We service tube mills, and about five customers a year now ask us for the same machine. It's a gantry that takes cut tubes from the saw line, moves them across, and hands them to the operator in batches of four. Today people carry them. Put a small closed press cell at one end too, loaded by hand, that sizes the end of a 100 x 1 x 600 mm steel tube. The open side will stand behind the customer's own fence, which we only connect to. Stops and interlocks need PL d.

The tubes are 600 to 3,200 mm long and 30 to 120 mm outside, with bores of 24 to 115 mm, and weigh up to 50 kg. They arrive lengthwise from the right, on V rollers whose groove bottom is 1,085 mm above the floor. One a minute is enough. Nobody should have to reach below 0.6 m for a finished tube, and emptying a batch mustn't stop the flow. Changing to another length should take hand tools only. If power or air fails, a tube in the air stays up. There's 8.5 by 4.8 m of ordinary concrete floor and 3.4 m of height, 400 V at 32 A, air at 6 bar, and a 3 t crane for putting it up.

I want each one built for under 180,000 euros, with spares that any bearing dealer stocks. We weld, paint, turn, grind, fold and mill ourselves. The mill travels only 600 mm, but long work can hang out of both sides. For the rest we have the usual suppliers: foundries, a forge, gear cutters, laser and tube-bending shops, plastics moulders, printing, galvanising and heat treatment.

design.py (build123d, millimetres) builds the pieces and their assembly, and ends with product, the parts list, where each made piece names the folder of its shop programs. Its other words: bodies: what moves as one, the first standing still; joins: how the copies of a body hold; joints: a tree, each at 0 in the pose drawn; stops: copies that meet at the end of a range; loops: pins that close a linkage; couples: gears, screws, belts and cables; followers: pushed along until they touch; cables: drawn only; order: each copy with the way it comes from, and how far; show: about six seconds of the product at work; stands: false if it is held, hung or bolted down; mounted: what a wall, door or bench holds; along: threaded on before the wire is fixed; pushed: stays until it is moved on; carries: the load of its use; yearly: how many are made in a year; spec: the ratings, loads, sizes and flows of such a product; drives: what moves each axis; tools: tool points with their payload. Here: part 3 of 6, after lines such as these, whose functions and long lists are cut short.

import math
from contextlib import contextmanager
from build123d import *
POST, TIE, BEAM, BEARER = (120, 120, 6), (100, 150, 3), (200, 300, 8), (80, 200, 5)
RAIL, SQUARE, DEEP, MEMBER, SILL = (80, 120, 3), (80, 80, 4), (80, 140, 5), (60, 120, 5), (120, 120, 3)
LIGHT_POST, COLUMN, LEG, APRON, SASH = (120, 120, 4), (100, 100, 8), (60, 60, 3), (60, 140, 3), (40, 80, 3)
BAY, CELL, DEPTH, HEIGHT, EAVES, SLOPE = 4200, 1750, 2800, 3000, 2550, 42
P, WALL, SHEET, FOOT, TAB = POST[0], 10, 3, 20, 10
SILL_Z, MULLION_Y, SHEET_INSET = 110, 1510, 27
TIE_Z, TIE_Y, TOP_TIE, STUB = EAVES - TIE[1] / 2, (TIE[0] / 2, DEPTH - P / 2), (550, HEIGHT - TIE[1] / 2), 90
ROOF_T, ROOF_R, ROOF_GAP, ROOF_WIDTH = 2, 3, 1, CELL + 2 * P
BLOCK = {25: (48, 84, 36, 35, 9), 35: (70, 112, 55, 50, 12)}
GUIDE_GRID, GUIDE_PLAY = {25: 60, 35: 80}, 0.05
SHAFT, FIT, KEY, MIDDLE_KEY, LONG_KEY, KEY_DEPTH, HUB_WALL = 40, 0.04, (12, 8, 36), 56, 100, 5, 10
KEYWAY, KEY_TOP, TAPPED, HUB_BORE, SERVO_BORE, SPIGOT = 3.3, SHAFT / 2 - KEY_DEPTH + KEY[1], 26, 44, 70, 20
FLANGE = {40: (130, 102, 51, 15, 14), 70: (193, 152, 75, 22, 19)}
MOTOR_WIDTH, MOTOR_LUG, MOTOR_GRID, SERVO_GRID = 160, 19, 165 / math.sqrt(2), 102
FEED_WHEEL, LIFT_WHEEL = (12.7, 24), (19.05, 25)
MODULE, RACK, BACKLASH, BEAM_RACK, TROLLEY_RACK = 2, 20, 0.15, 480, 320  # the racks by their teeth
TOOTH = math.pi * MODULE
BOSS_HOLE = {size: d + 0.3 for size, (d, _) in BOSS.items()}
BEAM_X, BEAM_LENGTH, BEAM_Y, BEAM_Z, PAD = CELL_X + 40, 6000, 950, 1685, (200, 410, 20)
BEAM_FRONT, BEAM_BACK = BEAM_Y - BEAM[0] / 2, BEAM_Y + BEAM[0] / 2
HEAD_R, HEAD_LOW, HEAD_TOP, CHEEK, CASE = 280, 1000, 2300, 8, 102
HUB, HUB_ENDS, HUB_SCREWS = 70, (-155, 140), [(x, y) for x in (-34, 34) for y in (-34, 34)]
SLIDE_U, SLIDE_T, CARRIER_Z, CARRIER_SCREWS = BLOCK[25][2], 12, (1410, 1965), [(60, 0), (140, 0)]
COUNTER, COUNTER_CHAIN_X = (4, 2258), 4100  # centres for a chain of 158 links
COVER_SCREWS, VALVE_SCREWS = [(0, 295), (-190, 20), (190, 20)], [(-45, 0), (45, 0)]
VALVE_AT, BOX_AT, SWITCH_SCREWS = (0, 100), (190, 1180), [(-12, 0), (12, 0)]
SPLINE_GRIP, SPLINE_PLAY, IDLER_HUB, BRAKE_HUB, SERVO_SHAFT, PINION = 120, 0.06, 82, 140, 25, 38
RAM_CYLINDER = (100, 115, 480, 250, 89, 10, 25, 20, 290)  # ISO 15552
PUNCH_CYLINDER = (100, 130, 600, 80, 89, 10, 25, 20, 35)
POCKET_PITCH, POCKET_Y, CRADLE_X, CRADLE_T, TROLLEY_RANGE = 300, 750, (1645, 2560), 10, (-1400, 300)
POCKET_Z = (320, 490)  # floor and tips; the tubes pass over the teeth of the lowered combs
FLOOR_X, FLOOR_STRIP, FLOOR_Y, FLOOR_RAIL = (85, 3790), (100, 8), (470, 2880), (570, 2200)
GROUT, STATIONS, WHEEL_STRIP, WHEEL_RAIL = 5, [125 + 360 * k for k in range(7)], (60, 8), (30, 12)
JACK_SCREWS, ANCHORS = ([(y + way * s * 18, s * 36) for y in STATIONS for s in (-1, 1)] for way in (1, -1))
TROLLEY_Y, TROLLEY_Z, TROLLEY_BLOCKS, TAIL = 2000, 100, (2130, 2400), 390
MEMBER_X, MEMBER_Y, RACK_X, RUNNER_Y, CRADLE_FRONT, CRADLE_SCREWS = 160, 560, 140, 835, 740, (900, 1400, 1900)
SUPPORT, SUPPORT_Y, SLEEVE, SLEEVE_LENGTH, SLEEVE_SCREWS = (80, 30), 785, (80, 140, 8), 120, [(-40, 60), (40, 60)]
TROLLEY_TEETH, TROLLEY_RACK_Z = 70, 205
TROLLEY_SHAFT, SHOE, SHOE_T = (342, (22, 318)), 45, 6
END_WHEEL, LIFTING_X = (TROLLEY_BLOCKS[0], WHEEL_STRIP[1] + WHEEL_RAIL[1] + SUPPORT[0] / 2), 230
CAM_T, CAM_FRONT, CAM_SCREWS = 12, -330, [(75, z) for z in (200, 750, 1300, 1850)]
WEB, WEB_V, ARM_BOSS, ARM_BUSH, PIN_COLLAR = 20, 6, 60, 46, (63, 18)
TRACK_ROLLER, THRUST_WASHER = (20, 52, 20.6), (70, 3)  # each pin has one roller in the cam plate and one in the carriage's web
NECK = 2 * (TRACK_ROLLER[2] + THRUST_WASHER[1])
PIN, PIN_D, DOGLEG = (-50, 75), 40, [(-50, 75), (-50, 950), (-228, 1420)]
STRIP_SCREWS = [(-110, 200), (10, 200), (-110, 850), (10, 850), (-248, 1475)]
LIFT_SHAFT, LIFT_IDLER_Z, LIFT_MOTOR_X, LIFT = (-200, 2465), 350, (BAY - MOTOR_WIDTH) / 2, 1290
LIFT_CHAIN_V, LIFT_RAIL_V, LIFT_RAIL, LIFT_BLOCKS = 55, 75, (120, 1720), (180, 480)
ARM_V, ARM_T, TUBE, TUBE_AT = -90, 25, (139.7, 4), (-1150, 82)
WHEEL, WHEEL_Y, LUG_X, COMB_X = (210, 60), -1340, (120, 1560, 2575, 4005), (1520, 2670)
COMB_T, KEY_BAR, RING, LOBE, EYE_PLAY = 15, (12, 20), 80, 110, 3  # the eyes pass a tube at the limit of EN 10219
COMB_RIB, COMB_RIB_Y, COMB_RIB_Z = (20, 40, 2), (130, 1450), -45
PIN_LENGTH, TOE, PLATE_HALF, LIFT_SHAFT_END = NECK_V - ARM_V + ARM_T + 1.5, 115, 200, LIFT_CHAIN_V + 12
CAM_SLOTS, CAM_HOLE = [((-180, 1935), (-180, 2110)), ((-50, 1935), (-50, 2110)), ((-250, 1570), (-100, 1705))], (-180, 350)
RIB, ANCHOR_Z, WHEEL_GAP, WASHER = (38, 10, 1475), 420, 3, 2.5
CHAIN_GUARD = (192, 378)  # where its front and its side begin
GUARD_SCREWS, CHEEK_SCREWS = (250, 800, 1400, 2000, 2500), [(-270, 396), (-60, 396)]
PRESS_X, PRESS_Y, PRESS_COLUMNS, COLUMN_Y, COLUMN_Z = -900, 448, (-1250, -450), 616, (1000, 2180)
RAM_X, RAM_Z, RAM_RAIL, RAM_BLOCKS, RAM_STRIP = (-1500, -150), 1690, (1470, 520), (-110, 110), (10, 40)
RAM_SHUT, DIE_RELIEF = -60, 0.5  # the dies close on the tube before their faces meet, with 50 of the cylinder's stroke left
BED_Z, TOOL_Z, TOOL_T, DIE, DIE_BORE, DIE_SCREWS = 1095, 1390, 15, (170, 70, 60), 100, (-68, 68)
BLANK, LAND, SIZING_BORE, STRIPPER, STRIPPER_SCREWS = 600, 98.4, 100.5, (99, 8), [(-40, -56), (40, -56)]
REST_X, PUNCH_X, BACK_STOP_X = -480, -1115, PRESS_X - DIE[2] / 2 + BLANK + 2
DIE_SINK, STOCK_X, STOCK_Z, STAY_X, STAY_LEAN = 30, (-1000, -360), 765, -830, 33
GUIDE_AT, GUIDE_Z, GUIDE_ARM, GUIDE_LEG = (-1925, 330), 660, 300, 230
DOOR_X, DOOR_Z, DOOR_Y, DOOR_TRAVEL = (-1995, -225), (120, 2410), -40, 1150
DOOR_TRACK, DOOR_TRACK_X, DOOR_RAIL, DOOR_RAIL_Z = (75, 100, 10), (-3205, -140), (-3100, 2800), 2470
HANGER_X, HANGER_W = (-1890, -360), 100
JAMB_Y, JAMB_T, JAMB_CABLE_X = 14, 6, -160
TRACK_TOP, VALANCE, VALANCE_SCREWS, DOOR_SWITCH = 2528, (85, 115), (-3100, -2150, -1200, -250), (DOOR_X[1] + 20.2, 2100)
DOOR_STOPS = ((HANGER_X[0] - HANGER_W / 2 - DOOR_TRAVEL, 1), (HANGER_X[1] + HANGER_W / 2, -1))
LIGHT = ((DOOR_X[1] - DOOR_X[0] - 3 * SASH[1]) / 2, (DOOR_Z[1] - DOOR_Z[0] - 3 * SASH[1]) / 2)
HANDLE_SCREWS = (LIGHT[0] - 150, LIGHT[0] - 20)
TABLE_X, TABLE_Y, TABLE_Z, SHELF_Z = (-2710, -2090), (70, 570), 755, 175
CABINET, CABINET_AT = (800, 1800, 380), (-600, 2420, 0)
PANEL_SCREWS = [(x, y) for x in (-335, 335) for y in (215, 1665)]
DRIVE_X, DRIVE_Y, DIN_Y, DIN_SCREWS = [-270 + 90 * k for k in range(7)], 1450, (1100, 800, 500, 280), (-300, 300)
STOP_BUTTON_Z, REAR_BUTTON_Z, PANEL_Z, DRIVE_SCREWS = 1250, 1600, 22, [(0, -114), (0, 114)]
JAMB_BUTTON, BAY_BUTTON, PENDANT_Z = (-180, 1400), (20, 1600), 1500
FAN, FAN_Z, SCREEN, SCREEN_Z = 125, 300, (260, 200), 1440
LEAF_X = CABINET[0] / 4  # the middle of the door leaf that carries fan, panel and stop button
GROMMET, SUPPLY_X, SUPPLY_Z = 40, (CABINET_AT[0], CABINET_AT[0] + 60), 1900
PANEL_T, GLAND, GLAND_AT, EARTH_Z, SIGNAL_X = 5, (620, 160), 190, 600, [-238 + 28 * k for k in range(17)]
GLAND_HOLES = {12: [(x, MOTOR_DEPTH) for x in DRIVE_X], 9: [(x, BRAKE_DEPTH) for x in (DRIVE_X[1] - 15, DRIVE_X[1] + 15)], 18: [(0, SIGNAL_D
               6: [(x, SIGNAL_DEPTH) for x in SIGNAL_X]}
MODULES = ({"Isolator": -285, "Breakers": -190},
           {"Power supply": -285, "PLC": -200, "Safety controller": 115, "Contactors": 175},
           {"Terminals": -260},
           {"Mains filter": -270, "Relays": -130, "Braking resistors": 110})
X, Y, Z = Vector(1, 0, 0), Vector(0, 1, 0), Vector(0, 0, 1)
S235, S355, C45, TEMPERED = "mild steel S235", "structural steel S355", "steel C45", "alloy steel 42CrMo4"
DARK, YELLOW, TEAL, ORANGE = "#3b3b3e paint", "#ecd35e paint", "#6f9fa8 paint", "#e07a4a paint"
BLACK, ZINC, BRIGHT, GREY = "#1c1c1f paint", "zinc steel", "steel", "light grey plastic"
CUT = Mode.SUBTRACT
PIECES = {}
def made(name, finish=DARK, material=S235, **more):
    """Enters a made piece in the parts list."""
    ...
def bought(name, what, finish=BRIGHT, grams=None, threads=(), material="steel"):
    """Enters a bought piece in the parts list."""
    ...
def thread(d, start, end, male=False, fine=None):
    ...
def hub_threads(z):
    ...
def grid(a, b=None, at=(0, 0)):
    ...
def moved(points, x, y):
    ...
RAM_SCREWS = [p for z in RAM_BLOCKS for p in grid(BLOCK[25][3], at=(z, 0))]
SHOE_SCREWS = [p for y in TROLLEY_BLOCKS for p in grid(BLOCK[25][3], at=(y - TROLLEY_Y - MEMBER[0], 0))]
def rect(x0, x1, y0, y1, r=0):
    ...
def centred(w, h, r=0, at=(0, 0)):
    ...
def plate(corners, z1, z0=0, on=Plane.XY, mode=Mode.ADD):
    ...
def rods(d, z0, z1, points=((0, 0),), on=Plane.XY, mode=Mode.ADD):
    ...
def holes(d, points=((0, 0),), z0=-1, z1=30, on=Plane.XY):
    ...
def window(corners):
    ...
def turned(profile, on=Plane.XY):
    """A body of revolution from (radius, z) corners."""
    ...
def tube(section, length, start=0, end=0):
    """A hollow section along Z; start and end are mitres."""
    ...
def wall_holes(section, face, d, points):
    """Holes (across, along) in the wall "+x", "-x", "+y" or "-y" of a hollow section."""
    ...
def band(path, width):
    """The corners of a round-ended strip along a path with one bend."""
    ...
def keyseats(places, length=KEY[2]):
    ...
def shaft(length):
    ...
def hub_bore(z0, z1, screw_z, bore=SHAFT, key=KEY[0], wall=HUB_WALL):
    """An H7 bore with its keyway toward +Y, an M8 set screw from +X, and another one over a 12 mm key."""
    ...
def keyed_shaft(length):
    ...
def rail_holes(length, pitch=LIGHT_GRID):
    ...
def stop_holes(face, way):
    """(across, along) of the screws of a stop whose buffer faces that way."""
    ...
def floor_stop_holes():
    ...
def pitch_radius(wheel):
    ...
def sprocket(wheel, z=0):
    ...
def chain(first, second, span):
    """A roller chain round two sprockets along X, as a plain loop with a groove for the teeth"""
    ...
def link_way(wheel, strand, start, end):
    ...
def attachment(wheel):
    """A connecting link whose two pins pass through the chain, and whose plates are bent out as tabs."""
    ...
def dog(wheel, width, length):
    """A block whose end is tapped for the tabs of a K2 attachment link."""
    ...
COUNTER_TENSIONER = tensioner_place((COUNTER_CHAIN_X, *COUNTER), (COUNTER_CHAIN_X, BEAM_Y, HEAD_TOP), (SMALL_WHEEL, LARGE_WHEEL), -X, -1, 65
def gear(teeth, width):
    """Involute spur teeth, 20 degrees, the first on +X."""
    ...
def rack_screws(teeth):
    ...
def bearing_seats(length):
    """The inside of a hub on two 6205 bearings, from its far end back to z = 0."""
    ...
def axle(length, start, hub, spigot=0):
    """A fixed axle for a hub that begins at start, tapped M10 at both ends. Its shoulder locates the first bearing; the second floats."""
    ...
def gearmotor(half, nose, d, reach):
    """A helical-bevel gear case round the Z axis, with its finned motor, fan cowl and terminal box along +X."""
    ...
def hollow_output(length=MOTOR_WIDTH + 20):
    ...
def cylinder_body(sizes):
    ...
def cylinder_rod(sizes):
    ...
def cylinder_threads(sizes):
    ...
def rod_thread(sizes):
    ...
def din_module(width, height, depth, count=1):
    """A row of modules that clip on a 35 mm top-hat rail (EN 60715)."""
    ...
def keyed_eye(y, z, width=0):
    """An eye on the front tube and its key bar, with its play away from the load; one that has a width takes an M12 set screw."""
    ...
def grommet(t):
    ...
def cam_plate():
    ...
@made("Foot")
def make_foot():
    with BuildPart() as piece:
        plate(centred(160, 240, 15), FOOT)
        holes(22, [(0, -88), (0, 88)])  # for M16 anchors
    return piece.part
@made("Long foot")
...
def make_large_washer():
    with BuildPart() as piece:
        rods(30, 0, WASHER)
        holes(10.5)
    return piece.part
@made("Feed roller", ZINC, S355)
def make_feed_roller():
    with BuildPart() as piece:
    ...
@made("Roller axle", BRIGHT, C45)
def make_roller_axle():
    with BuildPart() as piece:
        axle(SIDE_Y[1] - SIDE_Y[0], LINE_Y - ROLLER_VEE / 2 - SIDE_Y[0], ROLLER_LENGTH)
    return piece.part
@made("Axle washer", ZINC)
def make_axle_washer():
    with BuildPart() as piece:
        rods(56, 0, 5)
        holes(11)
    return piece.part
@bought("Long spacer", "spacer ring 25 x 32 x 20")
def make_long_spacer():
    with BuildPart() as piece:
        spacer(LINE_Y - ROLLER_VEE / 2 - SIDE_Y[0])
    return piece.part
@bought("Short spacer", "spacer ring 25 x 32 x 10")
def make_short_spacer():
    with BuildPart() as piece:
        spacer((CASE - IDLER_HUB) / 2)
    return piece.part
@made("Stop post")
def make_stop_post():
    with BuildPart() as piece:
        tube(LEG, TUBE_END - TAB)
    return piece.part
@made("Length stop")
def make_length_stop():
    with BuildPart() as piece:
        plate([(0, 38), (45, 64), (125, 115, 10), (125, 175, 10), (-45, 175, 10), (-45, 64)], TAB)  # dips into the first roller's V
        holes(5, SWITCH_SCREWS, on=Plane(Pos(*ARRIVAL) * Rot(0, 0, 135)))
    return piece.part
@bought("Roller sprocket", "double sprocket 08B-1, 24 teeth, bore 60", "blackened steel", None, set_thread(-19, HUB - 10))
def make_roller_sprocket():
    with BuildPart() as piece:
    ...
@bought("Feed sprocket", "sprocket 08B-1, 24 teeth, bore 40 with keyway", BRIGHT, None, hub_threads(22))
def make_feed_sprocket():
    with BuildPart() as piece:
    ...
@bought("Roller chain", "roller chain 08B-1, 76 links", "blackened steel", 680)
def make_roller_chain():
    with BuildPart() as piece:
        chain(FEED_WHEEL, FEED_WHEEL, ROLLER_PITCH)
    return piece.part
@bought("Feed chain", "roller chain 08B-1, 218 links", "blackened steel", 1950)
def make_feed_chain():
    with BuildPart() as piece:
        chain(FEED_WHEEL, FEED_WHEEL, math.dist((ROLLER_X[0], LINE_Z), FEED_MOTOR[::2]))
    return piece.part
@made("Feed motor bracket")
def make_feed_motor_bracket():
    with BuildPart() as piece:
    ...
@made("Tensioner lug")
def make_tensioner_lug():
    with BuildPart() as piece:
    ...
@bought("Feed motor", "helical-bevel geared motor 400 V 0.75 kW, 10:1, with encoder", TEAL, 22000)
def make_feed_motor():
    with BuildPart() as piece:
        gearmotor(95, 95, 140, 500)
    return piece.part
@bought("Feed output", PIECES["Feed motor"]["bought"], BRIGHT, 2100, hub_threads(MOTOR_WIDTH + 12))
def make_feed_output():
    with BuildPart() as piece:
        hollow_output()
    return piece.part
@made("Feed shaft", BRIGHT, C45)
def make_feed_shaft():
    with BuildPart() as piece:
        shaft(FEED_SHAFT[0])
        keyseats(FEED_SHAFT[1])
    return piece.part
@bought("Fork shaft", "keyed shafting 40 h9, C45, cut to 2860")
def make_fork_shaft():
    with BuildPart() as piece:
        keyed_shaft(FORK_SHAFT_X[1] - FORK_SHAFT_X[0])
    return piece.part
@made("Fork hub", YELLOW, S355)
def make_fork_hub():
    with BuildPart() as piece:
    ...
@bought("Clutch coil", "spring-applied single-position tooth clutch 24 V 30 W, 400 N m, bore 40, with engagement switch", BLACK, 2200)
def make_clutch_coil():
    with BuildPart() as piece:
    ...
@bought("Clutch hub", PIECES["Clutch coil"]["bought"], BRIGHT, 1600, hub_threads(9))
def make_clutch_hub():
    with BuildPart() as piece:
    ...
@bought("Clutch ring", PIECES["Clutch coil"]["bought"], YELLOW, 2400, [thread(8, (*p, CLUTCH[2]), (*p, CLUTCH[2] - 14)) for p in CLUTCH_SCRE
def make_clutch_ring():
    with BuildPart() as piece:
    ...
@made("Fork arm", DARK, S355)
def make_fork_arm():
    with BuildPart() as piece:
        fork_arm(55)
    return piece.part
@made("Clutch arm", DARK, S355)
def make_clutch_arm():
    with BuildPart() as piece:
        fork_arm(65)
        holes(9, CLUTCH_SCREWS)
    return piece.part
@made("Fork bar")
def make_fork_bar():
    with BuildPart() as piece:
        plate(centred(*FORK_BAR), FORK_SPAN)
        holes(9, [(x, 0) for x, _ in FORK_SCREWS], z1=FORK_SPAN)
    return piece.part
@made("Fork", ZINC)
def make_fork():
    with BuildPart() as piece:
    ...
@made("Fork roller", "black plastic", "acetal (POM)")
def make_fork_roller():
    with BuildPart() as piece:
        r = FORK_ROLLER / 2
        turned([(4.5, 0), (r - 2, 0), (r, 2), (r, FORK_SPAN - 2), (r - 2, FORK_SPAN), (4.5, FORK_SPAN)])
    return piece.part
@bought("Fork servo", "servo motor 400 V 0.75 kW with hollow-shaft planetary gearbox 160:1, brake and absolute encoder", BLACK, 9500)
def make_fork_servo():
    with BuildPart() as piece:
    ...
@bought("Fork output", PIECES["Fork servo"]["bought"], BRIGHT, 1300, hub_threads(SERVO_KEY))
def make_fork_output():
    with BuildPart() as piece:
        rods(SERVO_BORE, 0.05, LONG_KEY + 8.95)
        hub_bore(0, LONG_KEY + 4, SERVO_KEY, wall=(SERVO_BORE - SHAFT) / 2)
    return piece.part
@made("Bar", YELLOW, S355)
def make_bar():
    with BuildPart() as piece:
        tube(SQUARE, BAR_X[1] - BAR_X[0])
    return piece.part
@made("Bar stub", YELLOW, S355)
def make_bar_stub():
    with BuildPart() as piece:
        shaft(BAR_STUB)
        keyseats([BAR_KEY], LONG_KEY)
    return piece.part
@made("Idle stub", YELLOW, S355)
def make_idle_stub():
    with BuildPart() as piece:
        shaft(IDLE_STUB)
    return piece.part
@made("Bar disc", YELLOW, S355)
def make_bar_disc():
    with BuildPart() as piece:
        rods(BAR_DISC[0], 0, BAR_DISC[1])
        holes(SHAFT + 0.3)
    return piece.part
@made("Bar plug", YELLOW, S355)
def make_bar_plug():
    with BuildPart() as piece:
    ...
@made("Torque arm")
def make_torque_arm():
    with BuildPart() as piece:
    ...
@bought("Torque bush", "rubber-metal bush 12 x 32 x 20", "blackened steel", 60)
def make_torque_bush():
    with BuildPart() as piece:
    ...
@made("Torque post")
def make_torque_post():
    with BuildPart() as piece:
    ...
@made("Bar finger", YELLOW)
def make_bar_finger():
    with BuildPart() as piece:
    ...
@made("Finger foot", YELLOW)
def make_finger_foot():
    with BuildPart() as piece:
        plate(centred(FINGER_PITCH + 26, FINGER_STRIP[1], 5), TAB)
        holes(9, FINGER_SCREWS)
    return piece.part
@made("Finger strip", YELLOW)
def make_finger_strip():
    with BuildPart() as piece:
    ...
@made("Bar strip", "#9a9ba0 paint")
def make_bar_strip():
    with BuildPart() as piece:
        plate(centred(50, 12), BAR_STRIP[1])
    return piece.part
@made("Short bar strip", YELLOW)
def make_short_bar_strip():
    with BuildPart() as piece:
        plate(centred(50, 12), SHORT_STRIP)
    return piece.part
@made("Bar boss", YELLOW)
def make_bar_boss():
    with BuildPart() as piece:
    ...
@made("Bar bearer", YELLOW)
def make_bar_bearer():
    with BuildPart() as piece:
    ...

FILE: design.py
@made("Shaft bearer")
def make_shaft_bearer():
    with BuildPart() as piece:
        plate(rect(P - BEAM_Y, MULLION_Y - P / 2 - BEAM_Y, -110, 110), CAM_T)
        holes(HUB + 6)
        holes(BOSS_HOLE[16], grid(FLANGE[HUB][1]))
        holes(10, [(COUNTER_TENSIONER.position.Y - BEAM_Y, COUNTER_TENSIONER.position.Z - HEAD_TOP)])
    return piece.part


@bought("Bar motor", "helical-bevel geared motor 400 V 0.25 kW, 320:1, with brake and absolute encoder", TEAL, 24000)
def make_bar_motor():
    with BuildPart() as piece:
        gearmotor(85, 200, 150, 430)
    return piece.part


@bought("Bar output", PIECES["Bar motor"]["bought"], BRIGHT, 2100, hub_threads(MOTOR_WIDTH + 12))
def make_bar_output():
    with BuildPart() as piece:
        hollow_output()
    return piece.part


# ---------------------------------------------------------------- Cradle trolley

@made("Floor strip")
def make_floor_strip():
    with BuildPart() as piece:
        plate(rect(0, FLOOR_Y[1] - FLOOR_Y[0], -FLOOR_STRIP[0] / 2, FLOOR_STRIP[0] / 2), FLOOR_STRIP[1])
        holes(6, [(FLOOR_RAIL[0] - FLOOR_Y[0] + y, 0) for y in rail_holes(FLOOR_RAIL[1])])
        holes(8, floor_stop_holes())
        holes(10, JACK_SCREWS)
        holes(11, ANCHORS)  # for M10 anchors
    return piece.part

@bought("Grout bed", "epoxy machine grout, poured", "dark grey plastic", 2100, (), "epoxy")
def make_grout_bed():
    with BuildPart() as piece:
        plate(rect(0, FLOOR_Y[1] - FLOOR_Y[0], -FLOOR_STRIP[0] / 2, FLOOR_STRIP[0] / 2), GROUT)
        holes(10.1, JACK_SCREWS + ANCHORS + floor_stop_holes())
    return piece.part


@made("Wheel strip")
def make_wheel_strip():
    with BuildPart() as piece:
        w, t = WHEEL_STRIP
        plate(rect(0, FLOOR_Y[1] - FLOOR_Y[0], 20 - w, 20), t)
        holes(9, [(y, 32 - w) for y in STATIONS])  # for M8 anchors
    return piece.part


@made("Wheel rail", "#c9cacd paint")
def make_wheel_rail():
    with BuildPart() as piece:
        plate(centred(*WHEEL_RAIL), FLOOR_RAIL[1])
    return piece.part


@made("End wheel lug", YELLOW)
def make_end_wheel_lug():
    with BuildPart() as piece:
        front, mid = TROLLEY_Y + MEMBER[0] - END_WHEEL[0], TROLLEY_Z - END_WHEEL[1]
        plate([(front, mid - 50), (-20, -28), (28, -28, 20), (28, 28, 20), (front, mid + 50)], CRADLE_T)
        holes(17)
    return piece.part


@made("Lifting eye", YELLOW)
def make_lifting_eye():
    with BuildPart() as piece:
        plate([(-30, 0), (30, 0), (30, 50, 20), (-30, 50, 20)], TAB)
        holes(22, [(0, 26)])
    return piece.part


@made("Trolley beam", YELLOW, S355)
def make_trolley_beam():
    with BuildPart() as piece:
        tube(MEMBER, FLOOR_X[1] - FLOOR_X[0] + 2 * SHOE)
    return piece.part


@made("Side member", YELLOW, S355)
def make_side_member():
    with BuildPart() as piece:
        tube(MEMBER, TROLLEY_Y - MEMBER_Y)
    return piece.part


@made("Trolley tail", YELLOW, S355)
def make_trolley_tail():
    with BuildPart() as piece:
        tube(MEMBER, TAIL)
    return piece.part


@made("Trolley shoe", YELLOW)
def make_trolley_shoe():
    with BuildPart() as piece:
        plate(rect(0, TAIL, -SHOE, SHOE), SHOE_T)  # thin, so that the beam's sag doesn't roll the blocks
        holes(6.6, SHOE_SCREWS)
    return piece.part


@made("Runner", YELLOW, S355)
def make_runner():
    with BuildPart() as piece:
        tube(MEMBER, TROLLEY_Y - SLEEVE[2] - RUNNER_Y)
        wall_holes(MEMBER, "+x", BOSS_HOLE[12], [(0, y - RUNNER_Y) for y in CRADLE_SCREWS])
    return piece.part


@made("Rack carrier")
def make_rack_carrier():
    with BuildPart() as piece:
        low = TROLLEY_Z + MEMBER[1] / 2 - TROLLEY_RACK_Z
        plate(rect(30, TROLLEY_RACK * TOOTH - 95, low, 15), TAB)
        holes(6, rack_screws(TROLLEY_RACK))
    return piece.part


@made("Cradle", YELLOW, S355)
def make_cradle():
    with BuildPart() as piece:
        half, (floor, tip), over = POCKET_PITCH / 2, POCKET_Z, TROLLEY_Z + MEMBER[1] / 2 + 5
        pocket = [(half - 20, tip, 8), (half - 28, floor, 115), (28 - half, floor, 115), (20 - half, tip, 8)]
        back, beam, front = 4 * POCKET_PITCH + half + 20, TROLLEY_Y - POCKET_Y - 2, CRADLE_FRONT - POCKET_Y
        plate([(front, 15), (beam, 15), (beam, over), (back, over), (back, tip, 8),
               *[p for k in range(4, -1, -1) for p in moved(pocket, k * POCKET_PITCH, 0)],
               (-half - 20, tip, 8), (-half - 15, 320, 80), (front, 200, 60)], CRADLE_T)
        holes(13.5, [(y - POCKET_Y, TROLLEY_Z) for y in CRADLE_SCREWS])
        holes(17, [(SUPPORT_Y - POCKET_Y, SUPPORT[0] / 2)])
    return piece.part


@made("Runner sleeve", YELLOW, S355)
def make_runner_sleeve():
    with BuildPart() as piece:
        tube(SLEEVE, SLEEVE_LENGTH)
        wall_holes(SLEEVE, "+x", 8, SLEEVE_SCREWS)
    return piece.part


@bought("Support wheel", "polyurethane load wheel 80 x 30 on sealed ball bearings", "black plastic", 520)
def make_support_wheel():
    with BuildPart() as piece:
        turned([(18.05, 3), (SUPPORT[0] / 2, 3, 3), (SUPPORT[0] / 2, 3 + SUPPORT[1], 3), (18.05, 3 + SUPPORT[1])])
    return piece.part


@bought("Support sleeve", PIECES["Support wheel"]["bought"])
def make_support_sleeve():
    with BuildPart() as piece:
        rods(36, 0, SUPPORT[1] + 4)
        holes(16.2, z1=40)
    return piece.part


@made("Trolley pinion", ZINC, C45)
def make_trolley_pinion():
    with BuildPart() as piece:
        gear(TROLLEY_TEETH, RACK)
        rods(SHAFT + 2 * HUB_WALL, RACK, PINION)
        hub_bore(0, PINION, PINION - 9)
    return piece.part


@made("Trolley shaft", BRIGHT, C45)
def make_trolley_shaft():
    with BuildPart() as piece:
        shaft(TROLLEY_SHAFT[0])
        keyseats(TROLLEY_SHAFT[1])
    return piece.part


@made("Shaft sleeve")
def make_shaft_sleeve():
    with BuildPart() as piece:
        rods(114.3, 0, 105)
        holes(106.3, z1=105)
    return piece.part


@bought("Trolley motor", "helical-bevel geared motor 400 V 0.18 kW, 100:1, with brake and absolute encoder", TEAL, 19000)
def make_trolley_motor():
    with BuildPart() as piece:
        gearmotor(85, 110, 130, 380)
    return piece.part


@bought("Trolley output", PIECES["Trolley motor"]["bought"], BRIGHT, 2100, hub_threads(MOTOR_WIDTH + 12))
def make_trolley_output():
    with BuildPart() as piece:
        hollow_output()
    return piece.part


# ---------------------------------------------------------------- Floor frame and lift

@made("Left cam plate")
def make_left_cam_plate():
    with BuildPart() as piece:
        cam_plate()
        holes(10, grid(MOTOR_GRID, at=COUNTER))
        holes(70, [CAM_HOLE])
        with BuildSketch(mode=Mode.PRIVATE) as slots:
            for a, b in CAM_SLOTS:
                SlotCenterPoint((Vector(a) + Vector(b)) / 2, b, 30)
        extrude(slots.sketch, CAM_T, dir=Z, mode=CUT)
    return piece.part


@made("Right cam plate")
def make_right_cam_plate():
    with BuildPart() as piece:
        cam_plate()
        holes(12, grid(FLANGE[SHAFT][1], at=COUNTER))
        holes(6, [(BAY_BUTTON[0], BAY_BUTTON[1] + z) for z, _ in VALVE_SCREWS])
    return piece.part


@made("Dogleg strip", YELLOW)
def make_dogleg_strip():
    with BuildPart() as piece:
        plate(band(DOGLEG, 170), TAB)
        window(rect(-200, 100, -50, FOOT + 5))
        window(band(DOGLEG, 64))
        holes(9, STRIP_SCREWS)
    return piece.part


@made("Cam rib")
def make_cam_rib():
    with BuildPart() as piece:
        plate(centred(*RIB[:2]), RIB[2])
    return piece.part


@made("Idler cheek")
def make_idler_cheek():
    with BuildPart() as piece:
        plate([(CAM_FRONT, FOOT), (0, FOOT), (0, 415), (CAM_FRONT, 415, 30)], TAB)
        window(centred(17, 47, 8, (LIFT_SHAFT[0], LIFT_IDLER_Z)))  # to tension the chain
        holes(22, [PIN])  # for the key of the pin's screw
        holes(6, CHEEK_SCREWS)
    return piece.part


@made("Toe plate")
def make_toe_plate():
    with BuildPart() as piece:
        plate(rect(0, TOE, FOOT, 190), TAB)
    return piece.part


@made("Chain guard front", YELLOW)
def make_chain_guard_front():
    with BuildPart() as piece:
        plate(rect(-CAM_T, TOE + TAB + SHEET, CHAIN_GUARD[0], EAVES), SHEET)
        holes(6.6, [(-CAM_T / 2, z) for z in GUARD_SCREWS])
    return piece.part


@made("Chain guard side", YELLOW)
def make_chain_guard_side():
    with BuildPart() as piece:
        plate(rect(CAM_FRONT, -3, CHAIN_GUARD[1], EAVES), SHEET)
        holes(6.6, CHEEK_SCREWS)
    return piece.part


@made("Lift plate")
def make_lift_plate():
    with BuildPart() as piece:
        plate(rect(WEB_V - LIFT_RAIL_V, 30, -PLATE_HALF, PLATE_HALF, 5), SLIDE_T)
        holes(6.6, [p for z in LIFT_BLOCKS for p in grid(BLOCK[25][3], at=(0, z - sum(LIFT_BLOCKS) / 2))])
    return piece.part


@made("Lift web", DARK, S355)
def make_lift_web():
    with BuildPart() as piece:
        back, r = -BLOCK[25][2] - SLIDE_T, TRACK_ROLLER[1] / 2 + 0.3
        plate([(-280, 25, 15), (-3, 25, 15), (-3, 125), (back, 125), (back, 390), (-100, 390), (-280, 125, 15)], WEB)
        window(rect(DOGLEG[2][0] - r, PIN[0] + 3 + r, PIN[1] - r, PIN[1] + r, r - 1))  # lets the pin follow the dogleg
    return piece.part


@made("Lift dog")
def make_lift_dog():
    with BuildPart() as piece:
        dog(LIFT_WHEEL, 60, -BLOCK[25][2] - SLIDE_T - LIFT_SHAFT[0] - pitch_radius(LIFT_WHEEL))
    return piece.part


@bought("Lift attachment", "connecting link 12B-1 with K2 attachments", "blackened steel")
def make_lift_attachment():
    with BuildPart() as piece:
        attachment(LIFT_WHEEL)
    return piece.part


@made("Lift pin", ZINC, C45)
def make_lift_pin():
    with BuildPart() as piece:
        r, neck, head = (PIN_D - 0.1) / 2, (TRACK_ROLLER[0] - FIT) / 2, PIN_LENGTH
        turned([(0, 0.5 - NECK), (neck - 0.5, 0.5 - NECK), (neck, 1 - NECK), (neck, 0), (14, 0), (14, 0.5), (r - 1, 0.5), (r, 1.5), (r, head),
                (26, head), (26, head + 7), (25, head + 8), (0, head + 8)])
        holes(10, z0=0.5 - NECK, z1=TAPPED + 0.5 - NECK)
    return piece.part


@bought("Track roller", "track roller LR5204-2RS, 20 x 52 x 20.6, sealed and greased for life")
def make_track_roller():
    with BuildPart() as piece:
        rods(TRACK_ROLLER[1], 0.3, TRACK_ROLLER[2] - 0.3)
        holes(30.1)
    return piece.part


@bought("Roller race", PIECES["Track roller"]["bought"])
def make_roller_race():
    with BuildPart() as piece:
        rods(30, 0, TRACK_ROLLER[2])
        holes(TRACK_ROLLER[0])
    return piece.part


@made("Thrust washer", "bronze", "phosphor bronze")
def make_thrust_washer():
    with BuildPart() as piece:
        rods(THRUST_WASHER[0], 0, THRUST_WASHER[1])
        holes(TRACK_ROLLER[0] + 0.3)
    return piece.part


@bought("Pin collar", "shaft collar DIN 705 A 40", ZINC, None, [thread(10, (PIN_COLLAR[0] / 2, 0, PIN_COLLAR[1] / 2), (PIN_D / 2, 0, PIN_COLLAR[1] / 2))])
def make_pin_collar():
    with BuildPart() as piece:
        rods(PIN_COLLAR[0], 0, PIN_COLLAR[1])
        holes(PIN_D)
        holes(10, [(0, PIN_COLLAR[1] / 2)], 0, PIN_COLLAR[0], Plane.YZ)
    return piece.part

@bought("Lift shaft", "keyed shafting 40 h9, C45, cut to 4334")
def make_lift_shaft():
    with BuildPart() as piece:
        keyed_shaft(BAY + 2 * LIFT_SHAFT_END)
    return piece.part


@bought("Lift motor", "helical-bevel geared motor 400 V 1.1 kW, 80:1, with brake and absolute encoder", TEAL, 32000)
def make_lift_motor():
    with BuildPart() as piece:
        gearmotor(85, 200, 150, 430)
    return piece.part


@bought("Lift output", PIECES["Lift motor"]["bought"], BRIGHT, 2100, hub_threads(MOTOR_WIDTH + 12))
def make_lift_output():
    with BuildPart() as piece:
        hollow_output()
    return piece.part


@bought("Lift sprocket", "sprocket 12B-1, 25 teeth, bore 40 with keyway", BRIGHT, None, hub_threads(22))
def make_lift_sprocket():
    with BuildPart() as piece:
        sprocket(LIFT_WHEEL)
        rods(SHAFT + 2 * HUB_WALL, 0, MIDDLE_KEY - 5)
        hub_bore(-6, MIDDLE_KEY, 22)
    return piece.part


@bought("Idler sprocket", "idler sprocket 12B-1, 25 teeth, on a sealed ball bearing")
def make_idler_sprocket():
    with BuildPart() as piece:
        sprocket(LIFT_WHEEL)
        rods(60, -12, 12)
        holes(36.1, z0=-13)
    return piece.part


@bought("Idler sleeve", PIECES["Idler sprocket"]["bought"], threads=[thread(16, (0, 0, TOE - LIFT_CHAIN_V), (0, 0, 30))])
def make_idler_sleeve():
    with BuildPart() as piece:
        rods(36, -13, TOE - LIFT_CHAIN_V)
        holes(16, z0=30, z1=TOE)
    return piece.part


@bought("Lift chain", "roller chain 12B-1", "#6b6b6e paint", 5900)
def make_lift_chain():
    with BuildPart() as piece:
        chain(LIFT_WHEEL, LIFT_WHEEL, LIFT_SHAFT[1] - LIFT_IDLER_Z)
        link_way(LIFT_WHEEL, 1, LIFT_SHAFT[1] - ANCHOR_Z - LIFT, LIFT_SHAFT[1] - ANCHOR_Z)
    return piece.part


@made("Side arm", YELLOW, S355)
def make_side_arm():
    with BuildPart() as piece:
        y, z = TUBE_AT[0] - PIN[0], TUBE_AT[1] - PIN[1]
        plate([(y, z - 55), (-370, -60, 200), (55, -50, 45), (55, 60, 45), (-370, 65, 200), (y, z + 45)], ARM_T)
        rods(TUBE[0] + 22, 0, ARM_T, [(y, z)])
        holes(PIN_D + 2 * HUB_WALL + 0.3)
    return piece.part


@made("Arm boss", YELLOW, S355)
def make_arm_boss():
    with BuildPart() as piece:
        r = PIN_D / 2 + HUB_WALL
        turned([(ARM_BUSH / 2, 0), (r - 1, 0), (r, 1), (r, ARM_BOSS - 1), (r - 1, ARM_BOSS), (ARM_BUSH / 2, ARM_BOSS)])
    return piece.part


@bought("Arm bush", "sintered bronze bush 40 x 46 x 60, oil-filled", "bronze", None, (), "sintered bronze")
def make_arm_bush():
    with BuildPart() as piece:
        rods(ARM_BUSH + 0.06, 0, ARM_BOSS)
        holes(PIN_D, z1=ARM_BOSS)
    return piece.part


@made("Front tube", YELLOW, S355)
def make_front_tube():
    with BuildPart() as piece:
        rods(TUBE[0], 0, BAY + 2 * (ARM_V - ARM_T))
        holes(TUBE[0] - 2 * TUBE[1], z1=BAY)
    return piece.part


@made("Wheel lug", YELLOW, S355)
def make_wheel_lug():
    with BuildPart() as piece:
        y, z = TUBE_AT[0] - WHEEL_Y, TUBE_AT[1] - WHEEL[0] / 2
        plate([(-98, -98, 90), (y + LOBE, z - RING, 60), (y + LOBE, z + RING + EYE_PLAY, 60), (y - 30, z + RING + EYE_PLAY),
               (60, 100, 90), (-98, 100, 90)], ARM_T)
        keyed_eye(y, z, ARM_T)
        holes(SPIGOT)
    return piece.part


@made("Comb hub", YELLOW, S355)
def make_comb_hub():
    with BuildPart() as piece:
        plate([(-RING, -RING, RING - 1), (LOBE, -RING, 60), (LOBE, RING + EYE_PLAY, 60), (-RING, RING + EYE_PLAY, RING - 1)], ARM_T)
        keyed_eye(0, 0, ARM_T)
    return piece.part


@made("Key bar", YELLOW, S355)
def make_key_bar():
    with BuildPart() as piece:
        plate(centred(*KEY_BAR), BAY + 2 * (ARM_V - ARM_T))
    return piece.part


@made("Comb", YELLOW, S355)
def make_comb():
    with BuildPart() as piece:
        tip, floor, sole = 215, 8, -72
        pocket = [(POCKET_PITCH - 25, tip, 5), (POCKET_PITCH / 2, floor, 100), (-25, floor, 85), (0, tip, 5)]
        pockets = [p for k in range(4, -1, -1) for p in moved(pocket, 140 + k * POCKET_PITCH, 0)]
        plate([(-RING, -RING, RING - 1), (60, -RING), (LOBE, sole), (1470, sole, 20), (1665, tip, 5), *pockets[:-1],
               (145, 305, 5), (120, 310, 5), (-RING, 30, 70)], COMB_T)
        keyed_eye(0, 0)
    return piece.part


@made("Comb rib", YELLOW)
def make_comb_rib():
    with BuildPart() as piece:
        tube(COMB_RIB, COMB_RIB_Y[1] - COMB_RIB_Y[0])
    return piece.part


@made("Floor wheel", "chrome", S355)
def make_floor_wheel():
    with BuildPart() as piece:
        r, w = WHEEL[0] / 2, WHEEL[1]
        turned([(r - 3, 0), (r, 3), (r, w - 3), (r - 3, w), *bearing_seats(w)])
    return piece.part


@made("Wheel axle", BRIGHT, C45)
def make_wheel_axle():
    with BuildPart() as piece:
        axle(WHEEL[1] + WHEEL_GAP + ARM_T, 0, WHEEL[1], ARM_T)
    return piece.part


# ---------------------------------------------------------------- Cell press

@made("Press column", DARK, S355)
def make_press_column():
    with BuildPart() as piece:
        tube(COLUMN, COLUMN_Z[1] - COLUMN_Z[0])
    return piece.part


@made("Ram strip")
def make_ram_strip():
    with BuildPart() as piece:
        t, w = RAM_STRIP  # both are milled in one set-up after welding
        plate(rect(0, t, -w / 2, w / 2), RAM_RAIL[1])
        holes(6, [(0, z) for z in rail_holes(RAM_RAIL[1], GUIDE_GRID[25])], 0, t, Plane.YZ)
    return piece.part


@made("Press strut", DARK, S355)
def make_press_strut():
    with BuildPart() as piece:
        tube(BEARER, BEAM_FRONT - COLUMN_Y - COLUMN[1] / 2)
    return piece.part


@made("Press yoke")
def make_press_yoke():
    with BuildPart() as piece:
        plate(rect(PRESS_COLUMNS[0] - PRESS_X - 60, PRESS_COLUMNS[1] - PRESS_X + 60, -70, COLUMN_Y - PRESS_Y + 60, 15), WEB)
        holes(40)
        holes(11, grid(RAM_CYLINDER[4]))
    return piece.part


@made("Tool carrier", YELLOW, S355)
def make_tool_carrier():
    with BuildPart() as piece:
        tube(POST, RAM_X[1] - RAM_X[0])
    return piece.part


@made("Carrier cap", YELLOW)
def make_carrier_cap():
    with BuildPart() as piece:
        plate(centred(P, P, 2 * POST[2]), SHEET)
    return piece.part


@made("Ram shoe", YELLOW)
def make_ram_shoe():
    with BuildPart() as piece:
        plate(centred(310, 80, 8), SLIDE_T)
        holes(6.6, RAM_SCREWS)
    return piece.part


@made("Ram nut", YELLOW)
def make_ram_nut():
    with BuildPart() as piece:
        plate(centred(80, 80, 8), WEB)
        holes(20)
    return piece.part


@made("Die holder", YELLOW, S355)
def make_die_holder():
    with BuildPart() as piece:
        tube(SQUARE, RAM_Z - P / 2 - TOOL_T - DIE[1] - TOOL_Z + RAM_SHUT)
    return piece.part


@made("Die plate", YELLOW)
def make_die_plate():
    with BuildPart() as piece:
        plate(centred(110, DIE[0], 8), TOOL_T)
        holes(10, [(0, y) for y in DIE_SCREWS])
    return piece.part


@made("Tool riser", DARK, S355)
def make_tool_riser():
    with BuildPart() as piece:
        tube(SQUARE, TOOL_Z - DIE[1] - TOOL_T - BED_Z - P / 2)
    return piece.part


@made("Tool table", YELLOW)
def make_tool_table():
    with BuildPart() as piece:
        plate(rect(-300, BACK_STOP_X - PRESS_X + 35, -DIE[0] / 2, DIE[0] / 2 + 10, 8), TOOL_T)
        holes(10, [(x, y) for x in (0, REST_X - PRESS_X) for y in DIE_SCREWS])
    return piece.part


@made("Punch bracket", YELLOW)
def make_punch_bracket():
    with BuildPart() as piece:
        plate([(-75, -DIE[1]), (75, -DIE[1]), (75, 70, 15), (-75, 70, 15)], WEB)
        holes(40)
        holes(11, grid(PUNCH_CYLINDER[4]))
    return piece.part


@made("Back stop", YELLOW)
def make_back_stop():
    with BuildPart() as piece:
        plate([(-65, -DIE[1]), (65, -DIE[1]), (65, 60, 15), (-65, 60, 15)], WEB)  # takes the punch's thrust
    return piece.part


@made("Die", BRIGHT, TEMPERED)
def make_die():
    with BuildPart() as piece:
        w, h, t = DIE
        plate(rect(-w / 2, w / 2, -h, -DIE_RELIEF), t)
        holes(DIE_BORE, z1=t)
        holes(SIZING_BORE, z1=t / 2)
        holes(8, STRIPPER_SCREWS, 0, 18)
        points = [(x, t / 2) for x in DIE_SCREWS]
        holes(11, points, 0, h, Plane.XZ)
        holes(18, points, 0, DIE_SINK, Plane.XZ)
    return piece.part


@made("Stripper", BRIGHT, C45)
def make_stripper():
    with BuildPart() as piece:
        plate(rect(-DIE[0] / 2 + 20, DIE[0] / 2 - 20, -DIE[1], -DIE_RELIEF), STRIPPER[1])  # keeps the tube from following the punch
        holes(STRIPPER[0])
        holes(8.4, STRIPPER_SCREWS)
    return piece.part


@made("Punch", BRIGHT, TEMPERED)
def make_punch():
    with BuildPart() as piece:
        turned([(0, 0), (47, 0), (48, 1), (48, 82), (LAND / 2, 87), (LAND / 2, 95), (48.5, 103), (44, 120), (0, 120)])
        holes(20, z0=0, z1=TAPPED)
    return piece.part


@bought("Ram cylinder", "air cylinder 100 x 250, 6 bar, with spring-applied rod lock and two sensors", BLACK, 7800, cylinder_threads(RAM_CYLINDER), "aluminium")
def make_ram_cylinder():
    with BuildPart() as piece:
        cylinder_body(RAM_CYLINDER)
    return piece.part


@bought("Ram rod", PIECES["Ram cylinder"]["bought"], "blackened steel", 2600, rod_thread(RAM_CYLINDER))
def make_ram_rod():
    with BuildPart() as piece:
        cylinder_rod(RAM_CYLINDER)
    return piece.part


@bought("Punch cylinder", "air-over-oil cylinder 100 x 80, 6 bar, with two sensors", ORANGE, 14000, cylinder_threads(PUNCH_CYLINDER), "aluminium")
def make_punch_cylinder():
    with BuildPart() as piece:
        cylinder_body(PUNCH_CYLINDER)
    return piece.part


@bought("Punch rod", PIECES["Punch cylinder"]["bought"], "chrome", 1300, rod_thread(PUNCH_CYLINDER))
def make_punch_rod():
    with BuildPart() as piece:
        cylinder_rod(PUNCH_CYLINDER)
    return piece.part


@made("Stock carrier", YELLOW, S355)
def make_stock_carrier():
    with BuildPart() as piece:
        tube(SQUARE, STOCK_X[1] - STOCK_X[0])
    return piece.part


@made("Carrier stay", YELLOW, S355)
def make_carrier_stay():
    with BuildPart() as piece:
        tube(SQUARE, (BED_Z - P / 2 - STOCK_Z - SQUARE[1] / 2) / math.cos(math.radians(STAY_LEAN)), -STAY_LEAN, -STAY_LEAN)
    return piece.part


@made("Guide stand")
def make_guide_stand():
    with BuildPart() as piece:
        tube(LEG, GUIDE_Z - SILL_Z - P / 2)
    return piece.part


@made("Guide arm", YELLOW)
def make_guide_arm():
    with BuildPart() as piece:
        tube(LEG, GUIDE_ARM)
    return piece.part


@made("Guide leg", YELLOW)
def make_guide_leg():
    with BuildPart() as piece:
        tube(LEG, GUIDE_LEG)
    return piece.part


@made("Guide plate", "#c9cacd paint")
def make_guide_plate():
    with BuildPart() as piece:
        plate(rect(-30, 400, -110, 60, 15), 8)
    return piece.part


# ---------------------------------------------------------------- Door and table

@made("Door track")
def make_door_track():
    with BuildPart() as piece:
        w, h, t = DOOR_TRACK
        plate([(0, 0), (w, 0), (w, t), (t, t), (t, h), (0, h)], DOOR_TRACK_X[1] - DOOR_TRACK_X[0])
        down, start = TRACK_TOP - DOOR_RAIL_Z, DOOR_TRACK_X[0]
        holes(6, [(down, DOOR_RAIL[0] - start + x) for x in rail_holes(DOOR_RAIL[1])], 0, t, Plane.YZ)
        holes(8, [p for end in DOOR_STOPS for p in moved(stop_holes(*end), down, -start)], 0, t, Plane.YZ)
        holes(8, [(w / 2, x - start) for x in VALANCE_SCREWS], -t, 0, Plane.XZ)
    return piece.part


@made("Valance")
def make_valance():
    with BuildPart() as piece:
        (w, h), t, r = VALANCE, ROOF_T, ROOF_R
        plate([(2, 0), (w - t, 0, r), (w - t, t - h), (w, t - h), (w, t, r + t), (2, t)], 0, DOOR_TRACK_X[0] - DOOR_TRACK_X[1], Plane.XZ)
        holes(9, [(DOOR_TRACK[0] / 2, x - DOOR_TRACK_X[0]) for x in VALANCE_SCREWS])
    return piece.part


@made("Door jamb")
def make_door_jamb():
    with BuildPart() as piece:
        left, right, top, notch = DOOR_X[1] - 15, -WALL - P, EAVES - TIE[1] - 2, TIE_Z - 130
        plate([(left, DOOR_Z[0]), (right, DOOR_Z[0]), (right, notch), (right - TAB - 2, notch), (right - TAB - 2, top), (left, top)], JAMB_T)
        holes(6, [(x, level + z) for x, level in (DOOR_SWITCH, JAMB_BUTTON) for z, _ in VALVE_SCREWS])
        holes(GROMMET, [(JAMB_CABLE_X, DOOR_SWITCH[1])])
    return piece.part


@bought("Jamb grommet", "rubber grommet for a 40 hole in 6 plate", "black rubber", 5, (), "rubber")
def make_jamb_grommet():
    with BuildPart() as piece:
        grommet(JAMB_T)
    return piece.part


@made("Door guide")
def make_door_guide():
    with BuildPart() as piece:
        front, back, floor = DOOR_Y - SASH[0] / 2 - 3, DOOR_Y + SASH[0] / 2 + 3, DOOR_Z[0] - 5
        plate([(0, 70), (0, 145), (back, 145), (back, floor), (front, floor), (front, 145), (front - 17, 145, 5), (front - 17, 70, 20)], WEB)
    return piece.part


@bought("Door switch", "inductive safety switch 24 V, two channels, with holding magnet 60 N", "black plastic", 280, (), "PBT-GF30")
def make_door_switch():
    with BuildPart() as piece:
        plate(centred(110, 40, 4), 12)
        plate(centred(70, 40, 4), 60)
        holes(6.6, VALVE_SCREWS)
    return piece.part


@made("Door stile", YELLOW)
def make_door_stile():
    with BuildPart() as piece:
        tube(SASH, DOOR_Z[1] - DOOR_Z[0] - 2 * SASH[1])
    return piece.part


@made("Door beam", YELLOW)
def make_door_beam():
    with BuildPart() as piece:
        tube(SASH, DOOR_X[1] - DOOR_X[0])
    return piece.part


@made("Door transom", YELLOW)
def make_door_transom():
    with BuildPart() as piece:
        tube(SASH, LIGHT[0])
    return piece.part


@made("Handle transom", YELLOW)
def make_handle_transom():
    with BuildPart() as piece:
        tube(SASH, LIGHT[0])
        wall_holes(SASH, "-x", BOSS_HOLE[6], [(0, z) for z in HANDLE_SCREWS])
    return piece.part


@made("Door hanger", YELLOW)
def make_door_hanger():
    with BuildPart() as piece:
        plate(rect(-HANGER_W / 2, HANGER_W / 2, DOOR_Z[1] - DOOR_RAIL_Z, 32), 8)
        holes(6.6, grid(BLOCK[25][3]))
    return piece.part


@bought("Pane", "polycarbonate glazing 4 mm, cut to size", "clear", None, (), "PC")
def make_pane():
    with BuildPart() as piece:
        plate(centred(LIGHT[0] + 50, LIGHT[1] + 50), 4)
    return piece.part


@bought("Door handle", "bridge handle, 130 mm centres", "black plastic", 70, (), "PA6")
def make_door_handle():
    with BuildPart() as piece:
        a, b = HANDLE_SCREWS
        plate([(a - 12, 0), (a + 12, 0), (a + 12, 28, 8), (b - 12, 28, 8), (b - 12, 0), (b + 12, 0), (b + 12, 42, 12), (a - 12, 42, 12)],
              11, -11, Plane.XZ)
        holes(6.6, [(a, 0), (b, 0)])
        holes(12, [(a, 0), (b, 0)], 12, 45)
    return piece.part


@made("Table leg", YELLOW)
def make_table_leg():
    with BuildPart() as piece:
        tube(LEG, TABLE_Z - CHEEK)
    return piece.part


@made("Table foot", YELLOW)
def make_table_foot():
    with BuildPart() as piece:
        plate(rect(-LEG[0] / 2, LEG[0] / 2, -LEG[0] / 2, 70, 6), CHEEK)
        holes(11, [(0, 52)])  # for an M10 anchor
    return piece.part


@made("Long apron", YELLOW)
def make_long_apron():
    with BuildPart() as piece:
        tube(APRON, TABLE_X[1] - TABLE_X[0] - LEG[0])
    return piece.part


@made("Long stretcher", YELLOW)
def make_long_stretcher():
    with BuildPart() as piece:
        tube(LEG, TABLE_X[1] - TABLE_X[0] - LEG[0])
    return piece.part


@made("Short stretcher", YELLOW)
def make_short_stretcher():
    with BuildPart() as piece:
        tube(LEG, TABLE_Y[1] - TABLE_Y[0] - LEG[0])
    return piece.part


@made("Table top", YELLOW)
def make_table_top():
    with BuildPart() as piece:
        plate(rect(-30, TABLE_X[1] - TABLE_X[0] + 30, -30, TABLE_Y[1] - TABLE_Y[0] + 30, 6), 8)
    return piece.part


@made("Table arm", BLACK)
def make_table_arm():
    with BuildPart() as piece:
        tube((60, 30, 3), 360)
    return piece.part


@made("Table fence")
def make_table_fence():
    with BuildPart() as piece:
        plate([(0, 0), (110, 0), (110, 75, 15), (60, 75, 15), (50, 25), (0, 25)], TAB)
    return piece.part


@bought("Scrap bin", "stacking bin 300 x 560 x 380", "#48484b plastic", 3200, (), "PP")
def make_scrap_bin():
    with BuildPart() as piece:
        plate(centred(300, 560, 15), 380)
        plate(centred(292, 552, 11), 380, 4, mode=CUT)
    return piece.part


# ---------------------------------------------------------------- Controls

@bought("Cabinet", "floor-standing control cabinet 800 x 1800 x 380, ventilated, door in two leaves", DARK, None, [thread(8, (x, y, 22), (x, y, 4)) for x, y in PANEL_SCREWS])
def make_cabinet():
    with BuildPart() as piece:
        w, h, deep = CABINET
        plate(rect(-w / 2, w / 2, 0, h), deep)
        plate(rect(2 - w / 2, w / 2 - 2, 2, h - 2), deep, 2, mode=CUT)
        rods(20, 2, 22, PANEL_SCREWS)
        holes(8, PANEL_SCREWS, 4, 22)
        plate(centred(*GLAND, at=(0, GLAND_AT)), -h - 1, 3 - h, Plane.XZ, CUT)
        holes(13.5, grid(w - 100, 120, (0, 270)), -3, 1, Plane.XZ)  # for M12 anchors
        rods(8, w / 2 - 22, w / 2 - 1, [(EARTH_Z, 300)], Plane.YZ)  # earth stud
    return piece.part


@bought("Gland plate", "cable gland plate, snap-in, with a sealing and gripping grommet for each cable", "black rubber", 900, (), "rubber")
def make_gland_plate():
    with BuildPart() as piece:
        w, deep = GLAND
        plate(centred(w + 2, deep + 2), 0, -6)
        plate(centred(w, deep), 2)
        plate(centred(w + 30, deep + 30, 8), 8, 2)
        for d, points in GLAND_HOLES.items():
            holes(d + 0.2, [(-x, y - GLAND_AT) for x, y in points], -7)
    return piece.part


@bought("Earth stud", "earth stud M8 with ring lug and toothed washer", "brass", 25, [thread(8, (0, 0, 0), (0, 0, -10), True)], "brass")
def make_earth_stud():
    with BuildPart() as piece:
        turned([(0, -10), (4, -10), (4, 0), (9, 0), (9, 4), (6.5, 4), (6.5, 11), (0, 11)])
    return piece.part


@bought("Cabinet door", PIECES["Cabinet"]["bought"], DARK, None,
        [thread(6, (LEAF_X + x, STOP_BUTTON_Z, 2), (LEAF_X + x, STOP_BUTTON_Z, -8)) for x, _ in VALVE_SCREWS])
def make_cabinet_door():
    with BuildPart() as piece:
        plate(rect(0.5, CABINET[0] / 2, 0, CABINET[1]), 2)
        plate(centred(30, 160, 8, (30, 1000)), 20)
        rods(8, -20, 0, [(330, EARTH_Z)])  # earth stud
        window(centred(FAN, FAN, at=(LEAF_X, FAN_Z)))
        window(centred(*SCREEN, at=(LEAF_X, SCREEN_Z)))
        for k in range(6):
            window(centred(200, 8, 3, (LEAF_X, 1600 + 20 * k)))
        rods(14, -8, 0, moved(VALVE_SCREWS, LEAF_X, STOP_BUTTON_Z))
        holes(6, moved(VALVE_SCREWS, LEAF_X, STOP_BUTTON_Z), -8)
    return piece.part


@bought("Cabinet leaf", PIECES["Cabinet"]["bought"], DARK)
def make_cabinet_leaf():
    with BuildPart() as piece:
        plate(rect(-CABINET[0] / 2, -0.5, 0, CABINET[1]), 2)
        holes(51, [(MODULES[0]["Isolator"] + 35, DIN_Y[0])])
        rods(8, -20, 0, [(-330, EARTH_Z)])  # earth stud
    return piece.part


@made("Mounting panel", ZINC)
def make_mounting_panel():
    with BuildPart() as piece:
        plate(rect(-360, 360, 195, 1685, 5), PANEL_T)
        holes(9, PANEL_SCREWS)
        holes(5, [(x, DRIVE_Y + y) for x in DRIVE_X for _, y in DRIVE_SCREWS] + [(x, y) for x in DIN_SCREWS for y in DIN_Y])
    return piece.part


@bought("Drive", "inverter and servo drive 400 V 1.5 kW, 4.1 A, with heat sink, fan, safe torque off, brake output, chopper and DC link terminals", "dark grey plastic", 1700, (), "ABS V0")
def make_drive():
    with BuildPart() as piece:
        plate(centred(72, 250, 4), 5)
        plate(centred(72, 200, 4), 190)
        plate(centred(50, 70, 4, (0, 45)), 200)
        holes(5.5, DRIVE_SCREWS)
    return piece.part


@bought("Filter fan", "filter fan 24 V 5 W, snap-in, for a 125 x 125 cut-out", GREY, 560, (), "ABS V0")
def make_filter_fan():
    with BuildPart() as piece:
        plate(centred(150, 150, 6), 14, 2)
        plate(centred(FAN - 0.4, FAN - 0.4), 2, -60)
        plate(centred(FAN + 1, 20), -0.1, -4)
        holes(112, z0=-60, z1=8)
        for k in range(-4, 5):
            window(centred(110, 6, 2, (0, 13 * k)))
    return piece.part


@bought("Wall grommet", "rubber grommet for a 40 hole in 10 plate", "black rubber", 6, (), "rubber")
def make_wall_grommet():
    with BuildPart() as piece:
        grommet(WALL)
    return piece.part


@bought("Sheet grommet", "rubber grommet for a 40 hole in 2 sheet", "black rubber", 4, (), "rubber")
def make_sheet_grommet():
    with BuildPart() as piece:
        grommet(ROOF_T)
    return piece.part


@bought("Top hat rail", "top-hat rail EN 60715 35 x 7.5", ZINC)
def make_top_hat_rail():
    with BuildPart() as piece:
        side = [(13.5, 0), (13.5, 6.5), (17.5, 6.5), (17.5, 7.5), (12.5, 7.5), (12.5, 1)]
        plate(side + [(-y, z) for y, z in reversed(side)], 320, -320, Plane.YZ)
        holes(5.5, [(x, 0) for x in DIN_SCREWS])
    return piece.part


@bought("Isolator", "main switch 400 V 32 A, three poles, rail clip", GREY, 300, (), "ABS V0")
def make_isolator():
    with BuildPart() as piece:
        din_module(70, 90, 80)
        reach = CABINET[2] - PANEL_Z - PANEL_T  # its shaft and knob pass through the door
        plate(centred(8, 8, at=(35, 0)), reach, 75)
        rods(50, reach - 5, reach + 12, [(35, 0)])
        plate(centred(12, 46, 3, (35, 0)), reach + 30, reach)
    return piece.part


@bought("Breakers", "circuit breakers 400 V 6 A, three poles, row of eight, rail clip", GREY, 2600, (), "ABS V0")
def make_breakers():
    with BuildPart() as piece:
        din_module(54, 90, 75, 8)
    return piece.part


@bought("Power supply", "power supply 400 V to 24 V 20 A, rail clip", GREY, 1200, (), "ABS V0")
def make_power_supply():
    with BuildPart() as piece:
        din_module(70, 125, 125)
    return piece.part


@bought("PLC", "PLC 24 V with 64 inputs and 48 outputs, rail clip", "dark grey plastic", 1400, (), "ABS V0")
def make_plc():
    with BuildPart() as piece:
        din_module(60, 100, 80, 5)
    return piece.part


@bought("Safety controller", "safety controller 24 V, two channels, PL d, rail clip", "yellow plastic", 350, (), "ABS V0")
def make_safety_controller():
    with BuildPart() as piece:
        din_module(45, 100, 115)
    return piece.part


@bought("Contactors", "contactors 400 V 32 A, coil 24 V, pair, rail clip", GREY, 850, (), "ABS V0")
def make_contactors():
    with BuildPart() as piece:
        din_module(45, 85, 100, 2)
    return piece.part


@bought("Terminals", "terminal blocks with earth terminals, rail clip", GREY, 900, (), "PA6 V0")
def make_terminals():
    with BuildPart() as piece:
        din_module(26, 60, 50, 20)
    return piece.part


@bought("Mains filter", "mains filter 400 V 32 A, three phases, rail clip", "aluminium", 1200, (), "aluminium")
def make_mains_filter():
    with BuildPart() as piece:
        din_module(110, 100, 100)
    return piece.part


@bought("Relays", "interposing relays 24 V, row of twelve, rail clip", GREY, 480, (), "ABS V0")
def make_relays():
    with BuildPart() as piece:
        din_module(16, 80, 70, 12)
    return piece.part


@bought("Braking resistors", "braking resistors 100 ohm with thermal switch, row of three, rail clip", "aluminium", 1500, (), "aluminium")
def make_braking_resistors():
    with BuildPart() as piece:
        din_module(50, 110, 110, 3)
    return piece.part


@bought("Touch panel", "touch panel 10.4 inch, 24 V 12 W, snap-in", "dark grey plastic", 1300, (), "ABS V0")
def make_touch_panel():
    with BuildPart() as piece:
        w, h = SCREEN
        plate(centred(w + 24, h + 24, 8), 9, 2)
        plate(centred(w - 0.4, h - 0.4), 2, -45)
        plate(centred(w + 1, 30), -0.1, -4)
        plate(centred(211, 158), 9, 8, mode=CUT)
    return piece.part


@bought("Valve block", "valve terminal, 5/2 solenoid valves 24 V 2 W, G1/4, with regulator", "aluminium", 1900, (), "aluminium")
def make_valve_block():
    with BuildPart() as piece:
        plate(centred(110, 170, 6), 12)
        plate(centred(70, 170, 6), 60)
        for y in (-55, 0, 55):
            plate(centred(60, 40, 4, (0, y)), 105)
        turned([(0, 105), (20, 105), (20, 110), (32, 110), (32, 155, 10), (0, 155)], Plane((0, -55, 0)))
        holes(6.6, VALVE_SCREWS)
    return piece.part


@bought("Air unit", "filter regulator G1/2, 6 bar, with dump valve 24 V and pressure switch", "aluminium", 1100, (), "aluminium")
def make_air_unit():
    with BuildPart() as piece:
        plate(centred(110, 60, 6), 12)
        plate(centred(70, 70, 8), 85)
        rods(50, -90, 140, [(0, 50)], Plane.XZ)
        holes(6.6, VALVE_SCREWS)
    return piece.part


@bought("Dump valve", "safety exhaust valve G1/2, 24 V, two channels", "aluminium", 800, (), "aluminium")
def make_dump_valve():
    with BuildPart() as piece:
        plate(centred(110, 60, 6), 12)
        plate(centred(70, 90, 8), 70)
        holes(6.6, VALVE_SCREWS)
    return piece.part


@bought("Junction box", "junction box IP65 with keyed M12 and M23 sockets", "dark grey plastic", 450, (), "ABS V0")
def make_junction_box():
    with BuildPart() as piece:
        plate(centred(110, 60, 6), 12)
        plate(centred(74, 100, 8), 100)
        holes(6.6, VALVE_SCREWS)
    return piece.part


@bought("Stop button", "emergency stop button 24 V in its box, two channels", "#c0281e plastic", 220, (), "ABS V0")
def make_stop_button():
    with BuildPart() as piece:
        plate(centred(110, 30, 6), 12)
        plate(centred(68, 68, 8), 50)
        turned([(0, 50), (11, 50), (11, 62), (20, 62), (20, 74, 6), (0, 74)])
        holes(6.6, VALVE_SCREWS)
    return piece.part


@bought("Pendant", "hand-held panel 24 V with stop button, enabling switch and 10 m spiral cable, in its holder", "dark grey plastic", 1200, (), "ABS V0")
def make_pendant():
    with BuildPart() as piece:
        plate(centred(110, 60, 6), 12)
        plate(centred(70, 110, 10), 55)
        turned([(0, 55), (11, 55), (11, 62), (16, 62), (16, 72, 5), (0, 72)], Plane((0, 30, 0)))
        holes(6.6, VALVE_SCREWS)
    return piece.part


@bought("Sensor", "photoelectric sensor 24 V with background suppression, range 5 to 300, with M8 plug", "black plastic", 30, (), "PBT-GF30")
def make_sensor():
    with BuildPart() as piece:
        plate(centred(40, 30, 3), 12)
        rods(10, -16, -15, [(0, 6)], Plane.XZ)  # the lens
        holes(5.5, SWITCH_SCREWS)
    return piece.part


# ---------------------------------------------------------------- Screws and nuts
# Set screws, axle screws, nuts, cones and rod ends go in with medium thread locker.

def make_screw(name):
    standard, size = name.split(" M")
    d, length = map(int, size.split("x"))
    head, key = {5: (8.5, 4), 6: (10, 5), 8: (13, 6), 10: (16, 8), 12: (18, 10), 16: (24, 14), 20: (30, 17)}[d]
    shank = [(0, -length), (d / 2 - 0.6, -length), (d / 2, 0.6 - length), (d / 2, 0)]
    top, key, crown = {"ISO4762": (d, key, [(head / 2, 0), (head / 2, d)]),
                       "ISO7380": (0.55 * d, key - 1, [(0.875 * d, 0), (0.875 * d, d / 8), (0.44 * d, 0.55 * d)]),
                       "ISO4026": (0, d / 2, [])}[standard]
    with BuildPart() as p:
        turned(shank + crown + [(0, top)])
        socket = [(key / math.sqrt(3) * math.cos(k * math.pi / 3), key / math.sqrt(3) * math.sin(k * math.pi / 3)) for k in range(6)]
        plate(socket, top, top - 0.6 * key, mode=CUT)
    return p.part


def nut(d, flats, height):
    with BuildPart() as p:
        with BuildSketch():
            RegularPolygon(flats / 2, 6, major_radius=False)
            Circle(d / 2, mode=CUT)
        extrude(amount=height)
    return p.part


@bought("Nut", "ISO4032 M8", ZINC)
def make_nut():
    return nut(8, 13, 6.8)


@bought("Axle nut", "ISO4032 M16", ZINC)
def make_axle_nut():
    return nut(16, 24, 14.8)


# ---------------------------------------------------------------- Places, in the order of assembly

PLACES, BODIES, JOINS, COUPLES, STOPS, JOINTS = {}, {"frame": []}, [], [], [], []
STEPS, CURRENT, ANCHORED = [[]], ["frame"], []
FLIP = Rot(180, 0, 0)
